**Kick-off memo: hand caulking gun for rigid cartridges**

Our builders' merchants want a low-priced, hand-operated caulking gun for ordinary 310 ml sealant cartridges. Their customers are decorators and householders who keep it in a van or shed, often wet, and expect it to work next time. We plan for 200,000 a year.

**What it must take**
- Rigid cartridges 49 to 50 mm in diameter and 215 to 217 mm long, with a 46 mm piston bore and a nozzle thread of about 15 mm.
- The cartridge goes in and out by hand, with the nozzle fitted and nothing taken apart.

**What it must do**
- Push the piston with 500 N, which stiff sealant needs on a cold day, from no more than 100 N at the end of the trigger.
- Empty a cartridge in 15 full squeezes or fewer. Part squeezes must deliver too.
- Hold the pressure when the hand opens, down to a friction of 0.12 if it relies on friction.
- Let one thumb stop the flow, with no more than 50 N at full working thrust.
- Stand a hard squeeze of 170 N at the end of the trigger, against a blocked nozzle, with no permanent set anywhere.

**Limits**
- Mass, empty: 420 g at most.
- Packed size, empty and closed up: 370 x 180 x 60 mm at most.
- Finish: no bare steel. It must not rust or seize in a damp shed.
- Factory cost: EUR 3.00 or less, packing excluded. This is a price-led product. I would rather lose a feature than add an assembly station.

No tip cutter, puncture pin or turning frame is wanted.

Please come back with a layout, the loads worked through to each piece, and a process for each at this volume. Tell me plainly where a target is missed or still needs a test.

---

## From a squeeze to a thrust

Two load cases govern: 500 N of working thrust, and a 170 N squeeze against a blocked nozzle. The second depends on the lever. With the trigger's end 102 mm from its pivot and the drive pin on a 16.2 mm arm, the pin stands 14 mm above the pivot when the drive takes hold. A nozzle that is already blocked stops the trigger there, so I take the greatest thrust as 170 x 102 / 14 = 1,240 N. (One that blocks only at the end of a stroke adds up to 7%.) Every piece in the thrust path is looked at for 1,240 N.

The same arm sets the step. The trigger turns 69 degrees and moves the pin 18.5 mm. The first 3.5 degrees are take-up, so the rod advances 17.6 mm. In a 46 mm bore that is 29 ml, or 11 squeezes for 310 ml.

The 370 mm length limit, less 233 mm for cup and cartridge space, leaves 137 mm for the mechanism and the rod's tail.

## Holding the cartridge and gripping the rod

| Choice | Taken | Weighed against it | Why that loses |
|---|---|---|---|
| Cartridge frame | Two straps and a cup, about 90 g of strap | Half-tube of 1 mm steel, radius 26 mm | pi x 26 x 230 x 1 mm3 is 147 g. The gun would reach about 437 g. At 0.8 mm it scrapes under 420 g, but still uses more steel and paint |
| Drive | Tilting plate that bites a plain rod | Pawl on a toothed rod | Part squeezes would be lost between teeth, and the teeth must be cut |
| Rod | 6 mm hexagon | 6 mm round | It could turn in the plates, and is less stiff: 64 against 78 mm4 |
| Body | One die casting with grip | Pressed steel shells | Guides, hook, stops and strap fixings become extra pieces and joints |

The straps run above and below the cartridge, which swings in from the side. They stand 51.4 mm apart at the body and 54 mm at the cup. The cup's bore is 51 mm and its opening 27 mm, so that the nozzle can tilt. With the rod drawn back, 225.5 mm are free for a 217 mm cartridge.

## Two plates that lock themselves

A tilted plate touches the rod at two edges. The further apart these lie along the rod, the more friction it needs. The spacing is sqrt(hole height² + thickness² - 6²).

- **Drive plate:** 3 mm thick with a 6.1 mm hole, so the spacing is 3.2 mm. The trigger's upper rivet pushes it 14.3 to 17.3 mm under the axis. Friction needed: 3.2 / (2 x 14.3) = 0.11.
- **Release plate:** 2 mm thick with a 6.35 mm hole, so 2.88 mm. Its top bears on a hook 13.2 mm above the axis. Friction needed: 2.88 / (2 x 13.2) = 0.11. At 3 mm thick it would need 0.14 and slip.

Both holes are 7.6 mm wide, clear of the hexagon's 6.93 mm corners. Only the top and bottom flats are bitten, since the slanting flats would wedge and burst the hole.

When the hand opens, the return spring squares the drive plate, slides it back and takes the trigger with it, so the trigger needs no spring of its own. The release plate holds the rod meanwhile. A thumb on its tab squares it and frees the rod.

## A slender rod in compression

With the disc fully forward, 223 mm of rod stand ahead of the body. As a pin-ended column it buckles at pi² x 205,000 x 78 / 223² = 3,170 N, 2.6 times the greatest thrust.

A spigot at the tip carries a 42 mm disc, which clears the 46 mm bore by 2 mm all round. The disc's hub is set back, so the rod's peened head lies 1 mm behind the pushing face. Two ears pinched out of the rod behind the release plate stop it before the disc reaches the cup's floor. The tail is bent up 55 degrees as a pull.

## The way back through the straps

Each strap carries 620 N at the greatest thrust. Beside its 5.3 mm holes that is 620 / (9.7 x 1.5) = 43 MPa. Each of the four 5.2 mm studs on the body takes 310 / 21.2 = 15 MPa in shear.

The strap's front lip hooks over the cup. Alone it would bend at 620 x 5 / 5.63 = 550 MPa, above the steel's 355, so the cup is also spot welded to the straps.

## Materials and processes at 200,000 a year

Each EUR 10,000 of tooling adds 5 cents to a gun in the first year, so dedicated tools pay where they save a piece or an operation.

| Piece | Material | Process | What it asks of the shape |
|---|---|---|---|
| Body | Aluminium A380, powder coated | Pressure die cast; guides and pivot drilled | Flat parting in the middle plane, 2 degrees of draft outside and 4 in pockets, rounded corners, 2 mm at the rear guide |
| Straps (2) | S355 zinc-coated strip, 1.5 mm, powder coated | Progressive die | Bend radius of one thickness, holes clear of edges |
| Cup | S355 zinc-coated strip, 1.5 mm, powder coated | Drawn, restruck, pierced | Rounded corners, opening pierced after drawing |
| Trigger | S355 zinc-coated strip, 1.5 mm, powder coated | Pressed channel, pierced after forming | One thickness, shallow waves |
| Trigger rivets (2) | C10C, zinc plated, powder coated | Cold headed | Shoulder, no undercut |
| Drive and release plates | C45, hardened, zinc plated | Blanked, hole shaved | Square, sharp biting edges |
| Rod | C45, cold drawn, zinc plated | Cut, spigot turned, ears pinched and tail bent in one press tool, then plated | Stock hexagon, left unhardened so that it stays straight and softer than the plates |
| Push disc | S355, 2 mm, zinc plated | Blanked, dished, pierced | Shallow cone with radii |
| Two springs | Spring steel, zinc plated | Coiled | Closed ends, clear of solid |

The springs can be bought coiled to our drawing. The return spring has 1.1 mm wire and six active coils, and pushes with 9.5 mm x 1.45 N/mm = 14 N at rest. The release spring gives about 11 N.

The cost aim decides the joints. Studs, rivets and spigot are all upset in place, so there are no screws or nuts. The body's studs spread only from 5.2 to 5.8 mm, because die-cast aluminium takes little upsetting.

## Building from the frame inward

1. Lay the straps over the body's studs and peen them.
2. Spot weld the cup between the straps in a jig.
3. Fit the trigger and upset both rivets.
4. Powder coat the frame, keeping the guides clear.
5. Put in the drive plate, return spring, release spring and release plate.
6. Lay the disc in the cup and feed the rod, already pinched, bent and plated, through from behind.
7. Peen the spigot through the cup's opening.
8. Try stroke, hold and release with a cartridge.

## Check against the brief

| Target | Verdict |
|---|---|
| Cartridge 49 to 50 x 215 to 217 mm | Met on fitted size: 51 mm bore, 51.4 mm least strap gap, 225.5 mm free. Swinging in the largest is tight, an estimated 0.6 mm to spare: to be tested |
| 500 N from 100 N | To be tested. Worst in mid-stroke: (500 + 25 spring) x 16.2 / 102 = 83 N before friction. With friction the estimate is 92 to 105 N, so it may miss. At 105 N the pin's arm must shrink to 16.2 x 100 / 105 = 15.4 mm, which still gives 12 squeezes but raises the blocked thrust by 5% |
| 15 squeezes | Met: 11 |
| Part squeezes | Met after 3.5 degrees of take-up |
| Holds at a friction of 0.12 | Met at nominal plate sizes, also on the thinnest h11 bar, 5.925 mm: the drive plate needs 3.33 / (2 x 14.3) = 0.116 there and the release plate 3.04 / (2 x 13.2) = 0.115. Holes 0.1 mm higher would need 0.123 and slip, so shaving must keep both within 0.05 mm. Not shown for all tolerances together: with that hole, a drive plate 0.05 mm thicker needs 3.47 / (2 x 14.3) = 0.121. Limits for hole, thickness and pin play must be worked out as one |
| Thumb force 50 N at 500 N | Missed. With the thumb 22 mm under the axis, 500 x (13.2 - 2.88 / 2f) / 35 gives 51 N at friction f = 0.15 and 86 N at 0.2, plus about 4 N for the spring. The tab must be longer: at 0.2 the thumb has to press (500 x (13.2 - 2.88 / 0.4) + 11 x 13.2) / 50 = 63 mm from the hook. Grip and trigger have to move down for it, with their leverage kept and within the 180 mm height; dry zinc may rub harder than 0.2, so the force is still to be measured |
| 170 N squeeze, no set | Missed locally. Two corners of the body are estimated at 180 to 200 MPa against 160. The plates' holes, the disc's hole edge and the rod (625 MPa under the drive plate and, once the hand opens, 1,240 x 13.2 / 26 + 40 = 670 MPa ahead of the release plate, against 565) may also pass yield at the surface, and the drive rivet takes a small flat. The corners need larger radii or more metal, and the rod a bar of 670 x 1.15 = 770 MPa yield, which must first be shown to take the pinch and the tail's tight bend without cracking. Would you accept marks at the holes and rivet if they stop growing? |
| 420 g | Met as drawn: 380 g. The longer tab, the lower grip and trigger and the stronger corners have to share the 40 g left |
| 370 x 180 x 60 mm | Met: 332 x 160 x 54 mm, rod forward |
| No rust or seizing | Bare steel: missed in small places. Powder cannot reach between strap and cup or into the trigger's pivot, so straps, cup and trigger are of zinc-coated strip and the trigger rivets are zinc plated. The rod is pinched and bent before plating, since bending afterwards may crack the zinc. Cut edges and spot welds inside the joints still have only the zinc beside them and need a sealer, and the plates bite through the rod's zinc. Only a dearer stainless rod would cure the bite marks: would you accept them if they pass the damp test? Rust, also where peening stretches the spigot's zinc, and seizing: to be tested |
| EUR 3.00 | Not costed. The single casting, strip straps, drawn bar and upset joints serve it, but pieces, coatings, tools and assembly must be priced before release |

Also open: 29 ml a squeeze is coarse for fine beads, so the user must work in part squeezes. The open trigger's end stands about 110 mm ahead of the grip's back, too far for small hands, which must hold higher up and push harder. The trigger should open less, since 15 squeezes need only a 12.5 mm step; its new angle has to be worked out. Above a friction of about 0.5 the plates can stick; if damp rods come near that, the coating of rod or plates must change.

The model below doesn't have the longer tab, the lower grip and trigger, the smaller trigger opening, the stronger corners or the stronger bar. I can't release it until all of them are worked out.

design.py (build123d, millimetres) builds the pieces and their assembly, and ends with product, the parts list, where each made piece names the folder of its shop programs. Its other words: bodies: what moves as one, the first standing still; joins: how the copies of a body hold; joints: a tree, each at 0 in the pose drawn; after: joints that move first; holds_by: the pair that keeps a setting, or hand, or load; stops: copies that meet at the end of a range; followers: pushed along until they touch; springs: their two ends; order: each copy with the way it comes from, and how far; show: about six seconds of the product at work; stands: false if it is held, hung or bolted down; set: formed after fitting; yearly: how many are made in a year; spec: the ratings, loads, sizes and flows of such a product; turn: leaves its place by turning.

FILE: design.py
"""Skeleton-frame caulking gun for 310 ml cartridges."""

from math import acos, asin, atan2, cos, degrees, hypot, radians, sin, sqrt, tan

from build123d import *


# Side views are (x, height), from the point where the rod leaves the body's front face.
ROD_HEIGHT = 130.5  # over the grip's tip
OPENING = 230  # cup floor to body, for the 310 ml cartridge of 49 to 50 x 215 to 217
SEAT = 25.7  # rod axis to either strap, at the body

# Body
FLANGE_W, HOOK_W, LUG_W, SILL_W, RIB_W, WEB_W, GRIP_WEB_W, PIP_W = 15, 15.5, 14, 11, 8.5, 7, 3, 4.5
DRAFT, POCKET_DRAFT, CAST_R, SMALL_R = 2, 4, 0.8, 0.5
ROOT_R = 2  # in the corners that the thrust passes
POST, BACK, BACK_INSIDE = 9.5, 59, 56.2  # rear of the front post; both faces of the rear flange
SEAT_END, FLANGE_UNDER, WINDOW_TOP = 24, 22, 14.3
SILL, SILL_END = -21.5, 27  # the bar under the window, which the trigger's cheeks straddle
PLATE_STOP, PLATE_STOP_Z = 45.5, 5.7  # the step that sets the drive plate square
FRONT_GUIDE_D, FRONT_GUIDE, REAR_GUIDE_D, REAR_GUIDE = 13, 10.5, 14, 52.5  # each guide's height, and its face in the window
FRONT_GUIDE_W, REAR_GUIDE_W, GUIDE_BORE = 14.5, 21, 7.2
GROOVE_D, GROOVE_CORE_D, GROOVE_H = 13, 9.4, 2.6  # the release spring's seat, round the rear guide's bore
HOOK, HOOK_FLANK = (65.1, 13.2), 15  # the release plate's top edge rocks here, on a flank that leans further than the plate can
LUG_TOP, LUG_UNDER, LUG_END, HOOK_TIP = 19.7, 14, 69.8, 9.2
HOOK_RIB, HOOK_RIB_L, HOOK_RIB_T = (67.6, 13.8), 6.5, 2
PIP_END, PIP_Z, PIP_T = 62.6, -17, 2  # backs the release plate when the rod's ears press on it
PIVOT = (39, -30.5)
PIVOT_BOSS_D, PIVOT_BORE = 10, 5.2
STUDS, STUD_HEAD_D, STUD_HEAD_H = (6, 16.5), 5.8, 2
STUD_D = 5.2  # nearly the head's size: die-cast aluminium bears only a light upset

# Straps and cup
STRAP_T, STRAP_END, STRAP_LIP, STRAP_R = 1.5, 23, 6.5, 1.5
STRAP_W, STRAP_HOLE = FLANGE_W, STUD_D + 0.1
CUP_H, CUP_R = 13, 2
CUP_BORE, CUP_T, CUP_HOLE = 51, 1.5, 27  # room for the cartridge's nose and nozzle to tilt as it swings in
CUP_D, CUP_FRONT = CUP_BORE + 2 * CUP_T, -OPENING - CUP_T
STRAP_ROOT = sum(STUDS) / 2
SPLAY = degrees(atan2(CUP_D / 2 - SEAT, STRAP_ROOT + OPENING))  # the straps, bent a trace in the welding jig, open out toward the cup; here they are straight and tilted

# Trigger, drawn with x along its back from the pivot and z toward the fingers
TRIGGER_W, TRIGGER_T = 15, 1.5
TRIGGER_R, TRIGGER_LEAN = 4.5, 43.5
WAVES, WAVE_PITCH, CREST_R, HOLLOW_R, FIRST_HOLLOW = 4, 20, 9, 27, (-90.5, 14)
CHEEK_TOP = 12
CHEEK = [(-101.8, 18), (-95.5, 5, 15), (-44, 3, 150), (5, -8.2, 20), (19.5, -2.8, 11), (21.8, CHEEK_TOP, 6.5), (-9, CHEEK_TOP, 5), (-16.5, 18)]
DRIVE_PIN = (9, 13.5)  # from the pivot in the side view, trigger open
TRIGGER_HOLES = [(0, 0), tuple(Vector(DRIVE_PIN).rotate(Axis.Z, -TRIGGER_LEAN))[:2]]
SQUEEZE = 69.4  # the cheeks land on the grip's flange
RIVET_HEAD_D, RIVET_HEAD_H, RIVET_RIM = 9.5, 2.2, 0.4
RIVET_D, RIVET_TAIL_D, RIVET_SET_D, RIVET_SET_H, RIVET_PLAY = 5, 4, 6.5, 1.6, 0.2

# Rod and disc
ROD_AF, TAIL_X, TAIL_L, TAIL_ANGLE, TAIL_R = 6, 83.5, 22.5, 55, 10
ROD_CORNER = ROD_AF / sqrt(3)
TAIL_ROLL = 1.5  # the tail's top edge is blunt
PINCH_X, PINCH_D, EAR_T = 70, 4, 1.4  # a pinch squeezes each side corner out to an ear, the rod's forward stop
TIP_D, TIP_HEAD_D, TIP_HEAD_H = 4, 5.5, 1.5  # a spigot, peened over the disc
SHOULDER_D, LEAD_IN = 6.2, 30  # the disc's seat; behind it the hexagon's corners are chamfered to find the guides
DISC_D, DISC_T, DISC_H, DISC_HOLE = 42, 2, 4.5, TIP_D + 0.2  # enters the cartridge's 46 mm bore
DISC_HUB_D, DISC_FOOT_D, DISC_R = 8, 24, 2  # the cone sinks the rod's head and carries the thrust; the rim is turned back as a lead-in
DISC_GAP = 5  # to the cup's floor, which the ears keep it from reaching
SHOULDER = DISC_GAP + DISC_H - OPENING

# Gripping plates: cocked, each bites the rod's top and bottom flats, and locks itself down to a friction of 0.12
PLATE_HOLE_W, PLATE_HOLE_R, DRIVE_HOLE_H, RELEASE_HOLE_H = 7.6, 2, 6.1, 6.35  # clear of the slanting flats, which would wedge
DRIVE_T, DRIVE_TOP = 3, 9
DRIVE_W, DRIVE_H, DRIVE_R, DRIVE_TAIL_W, DRIVE_TAIL = 22, 16, 7, 11, 20.5  # its shoulders pass over the trigger's cheeks
RELEASE_T, RELEASE_TAB = 2, 29.5
RELEASE_W, RELEASE_TOP_R, RELEASE_TAB_R = 24, 7, 11
COCK, RELEASE_LEAN = (degrees(acos(ROD_AF / hypot(high, t)) - atan2(t, high)) for high, t in ((DRIVE_HOLE_H, DRIVE_T), (RELEASE_HOLE_H, RELEASE_T)))  # where each bites
LEAN = radians(RELEASE_LEAN)
RELEASE_X = HOOK[0] + HOOK[1] * tan(LEAN) - RELEASE_T / 2 / cos(LEAN)
RELEASE_TOP = (HOOK[1] - RELEASE_T / 2 * sin(LEAN)) / cos(LEAN)
RETURN_SPRING = dict(wire=1.1, outer=13, active_coils=6, free_length=41.5, fitted_length=PLATE_STOP - DRIVE_T - FRONT_GUIDE)
RELEASE_SPRING = dict(wire=0.9, outer=12.3, active_coils=3, free_length=16.1, fitted_length=7.69)  # at its top; the plate leans, so its middle is 0.9 longer
SPRING_SEAT = BACK - GROOVE_H

# The body's outlines, as (x, height) or (x, height, corner radius)
PIN_STOP = PIVOT[0] + DRIVE_PIN[0] + RIVET_D / 2  # the open trigger's drive rivet lies here
OUTLINE = [
    (0, SEAT, 1.2), (SEAT_END, SEAT), (26, 27, 1.5), (BACK, 16.6, 4), (BACK, SILL, 1),  # top and back
    (67.4, -38.3, 1.2), (59.7, -55, 3), (73.4, -121, 25), (71.8, -ROD_HEIGHT, 1.8), (68, -ROD_HEIGHT, 1.8), (69.3, -122, 6), (42.2, -37.5, 1),  # grip
    (31, -39, 7), (27.5, -SEAT, 3), (0, -SEAT, 1.2),  # round the pivot
]
WINDOW = [(POST, WINDOW_TOP, 1.5), (PLATE_STOP, WINDOW_TOP, 2), (PLATE_STOP, PLATE_STOP_Z, 1), (REAR_GUIDE, PLATE_STOP_Z, ROOT_R),
          (REAR_GUIDE, -7, ROOT_R), (PIN_STOP, -8, 1), (PIN_STOP, SILL, 2), (POST, SILL, 1.5)]
FLANK_TIP, FLANK_ROOT = ((HOOK[0] + (HOOK[1] - z) * tan(radians(HOOK_FLANK)), z, CAST_R) for z in (HOOK_TIP, LUG_UNDER))
LUG = [(49, LUG_TOP), (LUG_END, LUG_TOP, 3.5), (LUG_END, 13, 5), (67.9, HOOK_TIP, CAST_R), FLANK_TIP, FLANK_ROOT,
       (BACK, LUG_UNDER, ROOT_R), (BACK, 11), (BACK - 2, 11), (BACK - 2, 15.5)]
SILL_BAR = [(0, SILL, 1.2), (SILL_END, SILL, 1.2), (SILL_END, -SEAT, 2.5), (0, -SEAT, 1.2)]
FRAME_EDGE = [(26, FLANGE_UNDER, 8), (BACK_INSIDE, 14.8, 2.5), (BACK_INSIDE, -22.3, 3)]
HORN, WAIST = (64.2, -38.3, 2), (56.9, -55, 3)
FIELDS = [  # sunk from both sides: the width that is left, and the outline
    (RIB_W, [(-3, FLANGE_UNDER), *FRAME_EDGE, HORN, WAIST, (70.2, -119, 3), (66, -126), (-3, -50)]),  # all inside the flange
    (WEB_W, [(POST, FLANGE_UNDER, 1.5), *FRAME_EDGE, (60.2, -30.3), PIVOT, (38, -50), (POST, -50)]),  # round the window
    (GRIP_WEB_W, [(58.2, -26.3, 1.5), HORN, (57.1, -54.5, 1.5), (43.3, -36, 2), (46, -28.8, 2)]),  # above the grip's slanting rib
    (GRIP_WEB_W, [(43.6, -38.2, 1.25), (57.1, -56, 3), (70.2, -119.5, 1.25)]),  # below it
]


def rounded(points):
    """A sketch through (x, y) or (x, y, corner radius)."""
    with BuildSketch() as shape:
        Polygon(*[p[:2] for p in points], align=None)
        for x, y, r in (p for p in points if len(p) == 3):
            fillet(shape.vertices().sort_by_distance((x, y, 0))[0], r)
    return shape.sketch


def drafted(shape, start, end, angle, edge_r=0):
    """That sketch from z = start to z = end, narrowing by the angle, with its far edge rounded."""
    root = Plane((0, 0, start), z_dir=(0, 0, end - start))
    with BuildPart() as prism:
        extrude(Pos(Z=start) * shape, abs(end - start), dir=root.z_dir)
        draft(prism.faces().filter_by(Plane.XY, reverse=True), root, angle)
        if edge_r:
            fillet(prism.faces().sort_by(Axis(root.origin, root.z_dir))[-1].edges(), edge_r)
    return prism.part


def guide(high, wide, front, rear):
    """Half a boss round the rod, with drafted ends."""
    with BuildPart() as boss:
        add(drafted(rounded([(front, -high), (rear, -high), (rear, high), (front, high)]), 0, wide, DRAFT))
        with BuildSketch(Plane.YZ):
            Ellipse(high / 2, wide / 2)
        extrude(amount=2 * rear, both=True, mode=Mode.INTERSECT)
    return boss.part


def stud(d, grip, head_d, head_h, peened):
    """A stud through a sheet of that grip: plain, or with the same metal spread to a head."""
    end_d = head_d if peened else d
    with BuildPart() as peg:
        Cylinder(d / 2, 2 * grip)
        with BuildSketch(Plane.XY.offset(grip)):
            Circle(end_d / 2)
        extrude(amount=head_h * (head_d / end_d) ** 2)
        fillet(peg.edges().sort_by(Axis.Z)[-1], CAST_R)
    return peg.part


def spring_groove():
    """The room for the release spring's end, sunk into the body's back."""
    with BuildPart() as groove:
        with BuildSketch(Plane.YZ.offset(BACK)):
            Circle(GROOVE_D / 2)
            Circle(GROOVE_CORE_D / 2, mode=Mode.SUBTRACT)
        extrude(amount=-GROOVE_H, taper=POCKET_DRAFT)
        fillet(groove.edges().group_by(Axis.X)[0], SMALL_R)
    return groove.part


def casting(peened=False):
    """The body without its through holes, parted on z = 0."""
    face = FLANGE_W / 2
    with BuildSketch() as pivot_boss:
        with Locations(PIVOT):
            Circle(PIVOT_BOSS_D / 2)
    with BuildSketch() as hook_rib:
        with Locations(HOOK_RIB):
            SlotOverall(HOOK_RIB_L, HOOK_RIB_T, rotation=90)
    with BuildSketch() as pip:
        with Locations((PIP_END, PIP_Z)):
            Rectangle(PIP_END - BACK + 1, PIP_T, align=(Align.MAX, Align.CENTER))
        fillet(pip.vertices().group_by(Axis.X)[-1], CAST_R)
    with BuildPart() as body:
        add(drafted(rounded(OUTLINE), 0, face, DRAFT))
        for width, points in FIELDS:
            add(drafted(rounded(points) - pivot_boss.sketch, face, width / 2, POCKET_DRAFT, CAST_R), mode=Mode.SUBTRACT)
        with BuildSketch(Plane.XY.offset(SILL_W / 2)):  # the boss fits between the trigger's cheeks
            with Locations(PIVOT):
                Circle(PIVOT_BOSS_D)
        extrude(amount=face, mode=Mode.SUBTRACT)
        fillet(body.edges().group_by(Axis.Z)[-1], CAST_R)
        add(drafted(rounded(WINDOW), 0, face, -DRAFT), mode=Mode.SUBTRACT)
        add(drafted(rounded(SILL_BAR), 0, SILL_W / 2, DRAFT, CAST_R))
        for shape, width in ((rounded(LUG), LUG_W), (hook_rib.sketch, HOOK_W), (pip.sketch, PIP_W)):
            add(drafted(shape, 0, width / 2, DRAFT, SMALL_R))
        add(guide(FRONT_GUIDE_D, FRONT_GUIDE_W, 0, FRONT_GUIDE))
        add(guide(REAR_GUIDE_D, REAR_GUIDE_W, REAR_GUIDE, BACK))
        mirror(about=Plane.XY)
        add(spring_groove(), mode=Mode.SUBTRACT)
        with Locations(*[Plane((x, side * SEAT, 0), z_dir=(0, side, 0)) for x in STUDS for side in (1, -1)]):
            add(stud(STUD_D, STRAP_T, STUD_HEAD_D, STUD_HEAD_H, peened))
    return body.part


def make_body(peened=True):
    with BuildPart() as body:
        add(casting(peened))
        with Locations(Plane.YZ.offset(BACK)):
            Hole(GUIDE_BORE / 2)
        with Locations(PIVOT):
            Hole(PIVOT_BORE / 2)
    return body.part


def make_strap():
    front, lip = CUP_FRONT - STRAP_T, STRAP_LIP - STRAP_T
    with BuildPart() as strap:
        with BuildSketch(Plane.XZ):
            add(rounded([(STRAP_END, 0), (STRAP_END, -STRAP_T), (front, -STRAP_T, STRAP_R + STRAP_T), (front, lip), (CUP_FRONT, lip), (CUP_FRONT, 0, STRAP_R)]))
        extrude(amount=STRAP_W / 2, both=True)
        with Locations(*[(x, 0) for x in STUDS]):
            Hole(STRAP_HOLE / 2)
    return strap.part


def make_cup():
    hole, bore, outside = CUP_HOLE / 2, CUP_BORE / 2, CUP_D / 2
    with BuildPart() as cup:
        with BuildSketch(Plane.XZ):
            add(rounded([(hole, 0), (outside, 0, CUP_R + CUP_T), (outside, CUP_H), (bore, CUP_H), (bore, CUP_T, CUP_R), (hole, CUP_T)]))
        revolve(axis=Axis.Z)
    return cup.part


def channel(inset):
    """The trigger's wavy form as a solid, longer and deeper than the trigger: its outside at 0, its inside at one thickness."""
    turn = degrees(asin(WAVE_PITCH / 2 / (CREST_R + HOLLOW_R)))
    crest, hollow = CREST_R - inset, HOLLOW_R + inset
    with BuildPart() as form:
        with BuildSketch(Plane.XZ):
            with BuildLine():
                tip = arc = CenterArc((FIRST_HOLLOW[0], FIRST_HOLLOW[1] + HOLLOW_R), hollow, -120, 30 + turn)
                for _ in range(WAVES):
                    arc = JernArc(arc @ 1, arc % 1, crest, -2 * turn)
                    arc = JernArc(arc @ 1, arc % 1, hollow, 2 * turn)
                end = arc @ 1 + (arc % 1) * 1.5 * WAVE_PITCH
                Polyline(arc @ 1, end, (end.X, -CHEEK_TOP), ((tip @ 0).X, -CHEEK_TOP), tip @ 0)
            make_face()
        extrude(amount=TRIGGER_W / 2 - inset, both=True)
        fillet([e for side in form.faces().filter_by(Plane.XZ) for e in side.edges() if e.bounding_box().min.Z > 0], TRIGGER_R - inset)
    return form.part


def make_trigger():
    with BuildPart() as trigger:
        add(channel(0))
        add(channel(TRIGGER_T), mode=Mode.SUBTRACT)
        with BuildSketch(Plane.XZ):
            add(rounded(CHEEK))
        extrude(amount=TRIGGER_W, both=True, mode=Mode.INTERSECT)
        for d, reach in ((RIVET_D, TRIGGER_W), (RIVET_TAIL_D, -TRIGGER_W)):
            with BuildSketch(Plane.XZ):
                with Locations(*TRIGGER_HOLES):
                    Circle((d + RIVET_PLAY) / 2)
            extrude(amount=reach, mode=Mode.SUBTRACT)
    return trigger.part


def make_trigger_rivet(upset=True):
    """The shoulder keeps the cheeks apart when the tail is upset."""
    head, shank, tail, shoulder = RIVET_HEAD_D / 2, RIVET_D / 2, RIVET_TAIL_D / 2, TRIGGER_T - TRIGGER_W
    with BuildPart() as rivet:
        with BuildSketch(Plane.XZ):
            with BuildLine():
                dome = TangentArc((0, RIVET_HEAD_H), (head, RIVET_RIM), tangent=(1, 0))
                stem = Polyline(dome @ 1, (head, 0), (shank, 0), (shank, shoulder), (tail, shoulder), (tail, -TRIGGER_W))
                if upset:
                    end = TangentArc((0, -TRIGGER_W - RIVET_SET_H), (RIVET_SET_D / 2, -TRIGGER_W), tangent=(1, 0))
                    Line(stem @ 1, end @ 1)
                else:  # as much metal as the upset dome takes
                    length = TRIGGER_W + RIVET_SET_H * (3 * (RIVET_SET_D / 2) ** 2 + RIVET_SET_H**2) / (6 * tail**2)
                    end = Polyline((0, -length), (tail, -length), stem @ 1)
                Line(end @ 0, dome @ 0)
            make_face()
        revolve(axis=Axis.Z)
    return rivet.part


def make_rod(peened=True):
    corner, lead = Vector(TAIL_X, 0), ROD_AF / 2 / tan(radians(LEAD_IN))
    ears = [(PINCH_X, side * ROD_CORNER) for side in (1, -1)]
    with BuildPart() as rod:
        with BuildLine():
            FilletPolyline((SHOULDER, 0, 0), corner, corner + Vector(TAIL_L, 0).rotate(Axis.Y, -TAIL_ANGLE), radius=TAIL_R)
        with BuildSketch(Plane.YZ.offset(SHOULDER)):
            RegularPolygon(ROD_CORNER, 6)
        sweep()
        fillet(rod.edges().sort_by(Axis.Z)[-1], TAIL_ROLL)
        with BuildSketch():
            Polygon((SHOULDER, SHOULDER_D / 2), (SHOULDER + lead, SHOULDER_D / 2 + ROD_AF / 2), (SHOULDER, ROD_AF), align=None)
        revolve(axis=Axis.X, mode=Mode.SUBTRACT)
        with Locations(Plane((SHOULDER, 0, 0), z_dir=(-1, 0, 0))):
            add(stud(TIP_D, DISC_T, TIP_HEAD_D, TIP_HEAD_H, peened))
        with Locations(*ears):
            Cylinder(PINCH_D / 2, 2 * ROD_AF, mode=Mode.SUBTRACT)
            Cylinder(PINCH_D / 2, EAR_T)
    return rod.part


def dish(hole, top):
    """The push disc's half section, from that radius to a rim of that height, its pushing face on z = 0."""
    rim, foot, hub, deep = DISC_D / 2, DISC_FOOT_D / 2, DISC_HUB_D / 2, DISC_H - DISC_T
    shift, inner, outer = DISC_T * tan(atan2(deep, foot - hub) / 2), DISC_R, DISC_R + DISC_T
    return rounded([(rim, 0, outer), (rim, top), (rim - DISC_T, top), (rim - DISC_T, DISC_T, inner), (foot + shift, DISC_T, inner),
                    (hub + shift, DISC_H, outer), (hole, DISC_H), (hole, deep), (hub, deep, inner), (foot, 0, outer)])


def make_push_disc():
    with BuildPart() as disc:
        with BuildSketch(Plane.XZ):
            add(dish(DISC_HOLE / 2, DISC_H))
        revolve(axis=Axis.Z)
    return disc.part


def make_drive_plate():
    with BuildPart() as plate:
        with BuildSketch() as outline:
            with Locations((0, DRIVE_TOP)):
                RectangleRounded(DRIVE_W, DRIVE_H, DRIVE_R, align=(Align.CENTER, Align.MAX))
            Rectangle(DRIVE_TAIL_W, DRIVE_TAIL, align=(Align.CENTER, Align.MAX))
            fillet(outline.vertices().filter_by_position(Axis.Y, -DRIVE_TAIL, -ROD_AF), DRIVE_T / 2)
            RectangleRounded(PLATE_HOLE_W, DRIVE_HOLE_H, PLATE_HOLE_R, mode=Mode.SUBTRACT)
        extrude(amount=DRIVE_T)
    return plate.part


def make_release_plate():
    with BuildPart() as plate:
        with BuildSketch() as outline:
            with Locations((0, RELEASE_TOP)):
                Rectangle(RELEASE_W, RELEASE_TOP + RELEASE_TAB, align=(Align.CENTER, Align.MAX))
            fillet(outline.vertices().group_by(Axis.Y)[0], RELEASE_TAB_R)
            fillet(outline.vertices().group_by(Axis.Y)[-1], RELEASE_TOP_R)
            RectangleRounded(PLATE_HOLE_W, RELEASE_HOLE_H, PLATE_HOLE_R, mode=Mode.SUBTRACT)
        extrude(amount=RELEASE_T / 2, both=True)
    return plate.part


def coil(sizes):
    with BuildPart() as spring:
        with BuildSketch():
            Circle(sizes["outer"] / 2)
            Circle(sizes["outer"] / 2 - sizes["wire"], mode=Mode.SUBTRACT)
        extrude(amount=sizes["fitted_length"])
    return spring.part


def make_return_spring():
    return coil(RETURN_SPRING)


def make_release_spring():
    return coil(RELEASE_SPRING)


def at(x, height=0):
    """A point of the side view, in the product."""
    return (x, 0, ROD_HEIGHT + height)


def on_rod(x):
    """A place on the rod's axis, with z toward the rear and y up."""
    return Plane(at(x), x_dir=(0, 1, 0), z_dir=(1, 0, 0)).location

if __name__ == "__main__":
    strap, rivet = make_strap(), make_trigger_rivet()
    strap_place = Location((STRAP_ROOT, 0, -SEAT), (0, -SPLAY, 0)) * Pos(X=-STRAP_ROOT)
    trigger_place = Location(at(*PIVOT), (0, -TRIGGER_LEAN, 0))
    assembly = Compound(children=[
        Location(at(0), (90, 0, 0)) * make_body(),  # Body-1
        Location(at(0)) * strap_place * strap,  # Strap-1
        Location(at(0), (180, 0, 0)) * strap_place * strap,  # Strap-2
        on_rod(CUP_FRONT) * make_cup(),  # Cup-1
        trigger_place * make_trigger(),  # Trigger-1
        *[trigger_place * Location((x, -TRIGGER_W / 2, z), (90, 0, 0)) * rivet for x, z in TRIGGER_HOLES],  # Trigger rivet
        on_rod(PLATE_STOP - DRIVE_T) * make_drive_plate(),  # Drive plate-1
        on_rod(FRONT_GUIDE) * make_return_spring(),  # Return spring-1
        on_rod(RELEASE_X) * Rot(X=-RELEASE_LEAN) * make_release_plate(),  # Release plate-1
        on_rod(SPRING_SEAT) * make_release_spring(),  # Release spring-1
        Location(at(0)) * make_rod(),  # Rod-1
        on_rod(SHOULDER - DISC_H) * make_push_disc(),  # Push disc-1
    ])

RED = "#c8161d paint"  # powder, put on the frame after welding and riveting, over zinc on every steel piece
STROKE, STEP, DRAWN_BACK = 18.5, 17.6, 80
TAKE_UP, RELEASE_SWING = 3.5, 8.34  # degrees: the trigger until the drive plate bites, the release plate until its tab meets the grip
OVERRUN = 2.9  # the rod's ears push the release plate that far ahead of them

product = {
    "name": "Skeleton caulking gun",
    "yearly": 200000,
    "pieces": {
        "Body": {"folder": "body", "material": "aluminium A380", "finish": RED, "set": True},
        "Strap": {"folder": "strap", "material": "structural steel S355", "finish": RED},
        "Cup": {"folder": "cup", "material": "structural steel S355", "finish": RED},
        "Trigger": {"folder": "trigger", "material": "structural steel S355", "finish": RED},
        "Trigger rivet": {"folder": "trigger_rivet", "material": "cold-heading steel C10C", "finish": RED, "set": True},
        "Drive plate": {"folder": "drive_plate", "material": "steel C45", "finish": "zinc steel"},
        "Return spring": {"folder": "return_spring", "material": "spring steel", "finish": "zinc steel"},
        "Release plate": {"folder": "release_plate", "material": "steel C45", "finish": "zinc steel"},
        "Release spring": {"folder": "release_spring", "material": "spring steel", "finish": "zinc steel"},
        "Rod": {"folder": "rod", "material": "steel C45", "finish": "zinc steel", "set": True},
        "Push disc": {"folder": "push_disc", "material": "structural steel S355", "finish": "zinc steel"},
    },
    "bodies": {
        "frame": ["Body-1", "Strap-1", "Strap-2", "Cup-1"],
        "trigger": ["Trigger-1", "Trigger rivet-1", "Trigger rivet-2"],
        "drive plate": ["Drive plate-1"],
        "release plate": ["Release plate-1"],
        "plunger": ["Rod-1", "Push disc-1"],
    },
    "joins": [
        ["Body-1", "Strap-1", "stake"], ["Body-1", "Strap-2", "stake"],
        ["Strap-1", "Cup-1", "weld"], ["Strap-2", "Cup-1", "weld"],  # spot welds
        ["Trigger rivet-1", "Trigger-1", "stake"], ["Trigger rivet-2", "Trigger-1", "stake"],
        ["Rod-1", "Push disc-1", "stake"],
    ],
    # The upper rivet cocks the drive plate, which bites the rod and takes it along; the release plate holds the rod while the drive plate slides back.
    "joints": [
        {"name": "squeeze", "type": "hinge", "on": "frame", "moves": "trigger", "at": at(*PIVOT), "axis": [0, -1, 0], "range": [0, SQUEEZE], "holds_by": "hand"},
        {"name": "drive", "type": "turn-slide", "on": "frame", "moves": "drive plate", "at": at(PLATE_STOP - DRIVE_T / 2), "axis": [-1, 0, 0], "about": [0, 1, 0],
         "range": {"slide": [0, STROKE], "turn": [0, COCK]}, "after": {"squeeze": TAKE_UP}},  # cocked, the plate slides 0.5 less than the rivet
        {"name": "release", "type": "hinge", "on": "frame", "moves": "release plate", "at": at(*HOOK), "axis": [0, 1, 0], "range": [0, RELEASE_SWING]},  # no pin: it rocks on the hook
        {"name": "rod", "type": "slide", "on": "frame", "moves": "plunger", "at": at(0), "axis": [1, 0, 0], "range": [-OVERRUN, -SHOULDER],
         "holds_by": ["Release plate-1", "Rod-1"], "after": {"release": RELEASE_SWING}},  # only the way back needs the release
    ],
    "stops": [
        {"joint": "squeeze", "at": 0, "between": ["Trigger rivet-2", "Body-1"]},
        {"joint": "squeeze", "at": SQUEEZE, "between": ["Trigger-1", "Body-1"]},
        {"joint": "drive.slide", "at": 0, "between": ["Drive plate-1", "Body-1"]},
        {"joint": "drive.turn", "at": COCK, "between": ["Drive plate-1", "Rod-1"]},
        {"joint": "release", "at": 0, "between": ["Release plate-1", "Rod-1"]},
        {"joint": "release", "at": RELEASE_SWING, "between": ["Release plate-1", "Body-1"]},
        {"joint": "rod", "at": -OVERRUN, "between": ["Rod-1", "Release plate-1"]},
        {"joint": "rod", "at": -SHOULDER, "between": ["Push disc-1", "Body-1"]},
    ],
    "followers": [{"joint": "drive.slide", "between": ["Drive plate-1", "Trigger rivet-2"], "toward": -1}],
    "springs": [
        {"copy": "Return spring-1", "from": ["frame", at(FRONT_GUIDE)], "to": ["drive plate", at(PLATE_STOP - DRIVE_T)]},
        {"copy": "Release spring-1", "from": ["frame", at(SPRING_SEAT)], "to": ["release plate", at(RELEASE_X - RELEASE_T / 2 / cos(LEAN))]},
    ],
    "order": [
        {"put": ["Body-1"]},
        {"put": ["Strap-1"], "from": [0, 0, -1], "travel": 15},
        {"put": ["Strap-2"], "from": [0, 0, 1], "travel": 15},
        {"put": ["Cup-1"], "from": [0, -1, 0], "travel": 40},
        {"put": ["Trigger-1"], "from": [-1, 0, -1], "travel": 60},
        {"put": ["Trigger rivet-1", "Trigger rivet-2"], "from": [0, -1, 0], "travel": 25},
        {"put": ["Drive plate-1"], "path": [[-22, 0, 0], [0, -25, 0]]},
        {"put": ["Return spring-1"], "from": [0, -1, 0], "travel": 25},
        {"put": ["Release spring-1"], "path": [[8, 0, 0], [0, -25, 0]]},
        {"put": ["Release plate-1"], "from": [0, -1, 0], "travel": 25},
        {"put": ["Push disc-1"], "path": [[20, 0, 0], [0, -55, 0]]},
        {"put": ["Rod-1"], "from": [1, 0, 0], "travel": 310},
    ],
    "show": [
        {"move": {"release": RELEASE_SWING}, "seconds": 0.4},
        {"move": {"rod": DRAWN_BACK}, "seconds": 1},
        {"move": {"release": 0}, "seconds": 0.3},
        *[move for n in (1, 2, 3) for move in (
            {"move": {"squeeze": TAKE_UP, "drive.turn": COCK}, "seconds": 0.2},
            {"move": {"squeeze": SQUEEZE, "rod": DRAWN_BACK - n * STEP}, "seconds": 0.8},
            {"move": {"squeeze": 0, "drive.turn": 0}, "seconds": 0.5})],
    ],
    "stands": False,
    "spec": {
        "size": [332, 54, 160],
        "grams": 380,
        "work": [{"drive": "squeeze", "by": "hand", "out": "drive.slide", "travel": STEP, "newtons": 500}],
        "loads": [{"on": "Cup-1", "newtons": 1240, "way": [-1, 0, 0]}, {"joint": "squeeze", "newtons": 170}],
    },
}
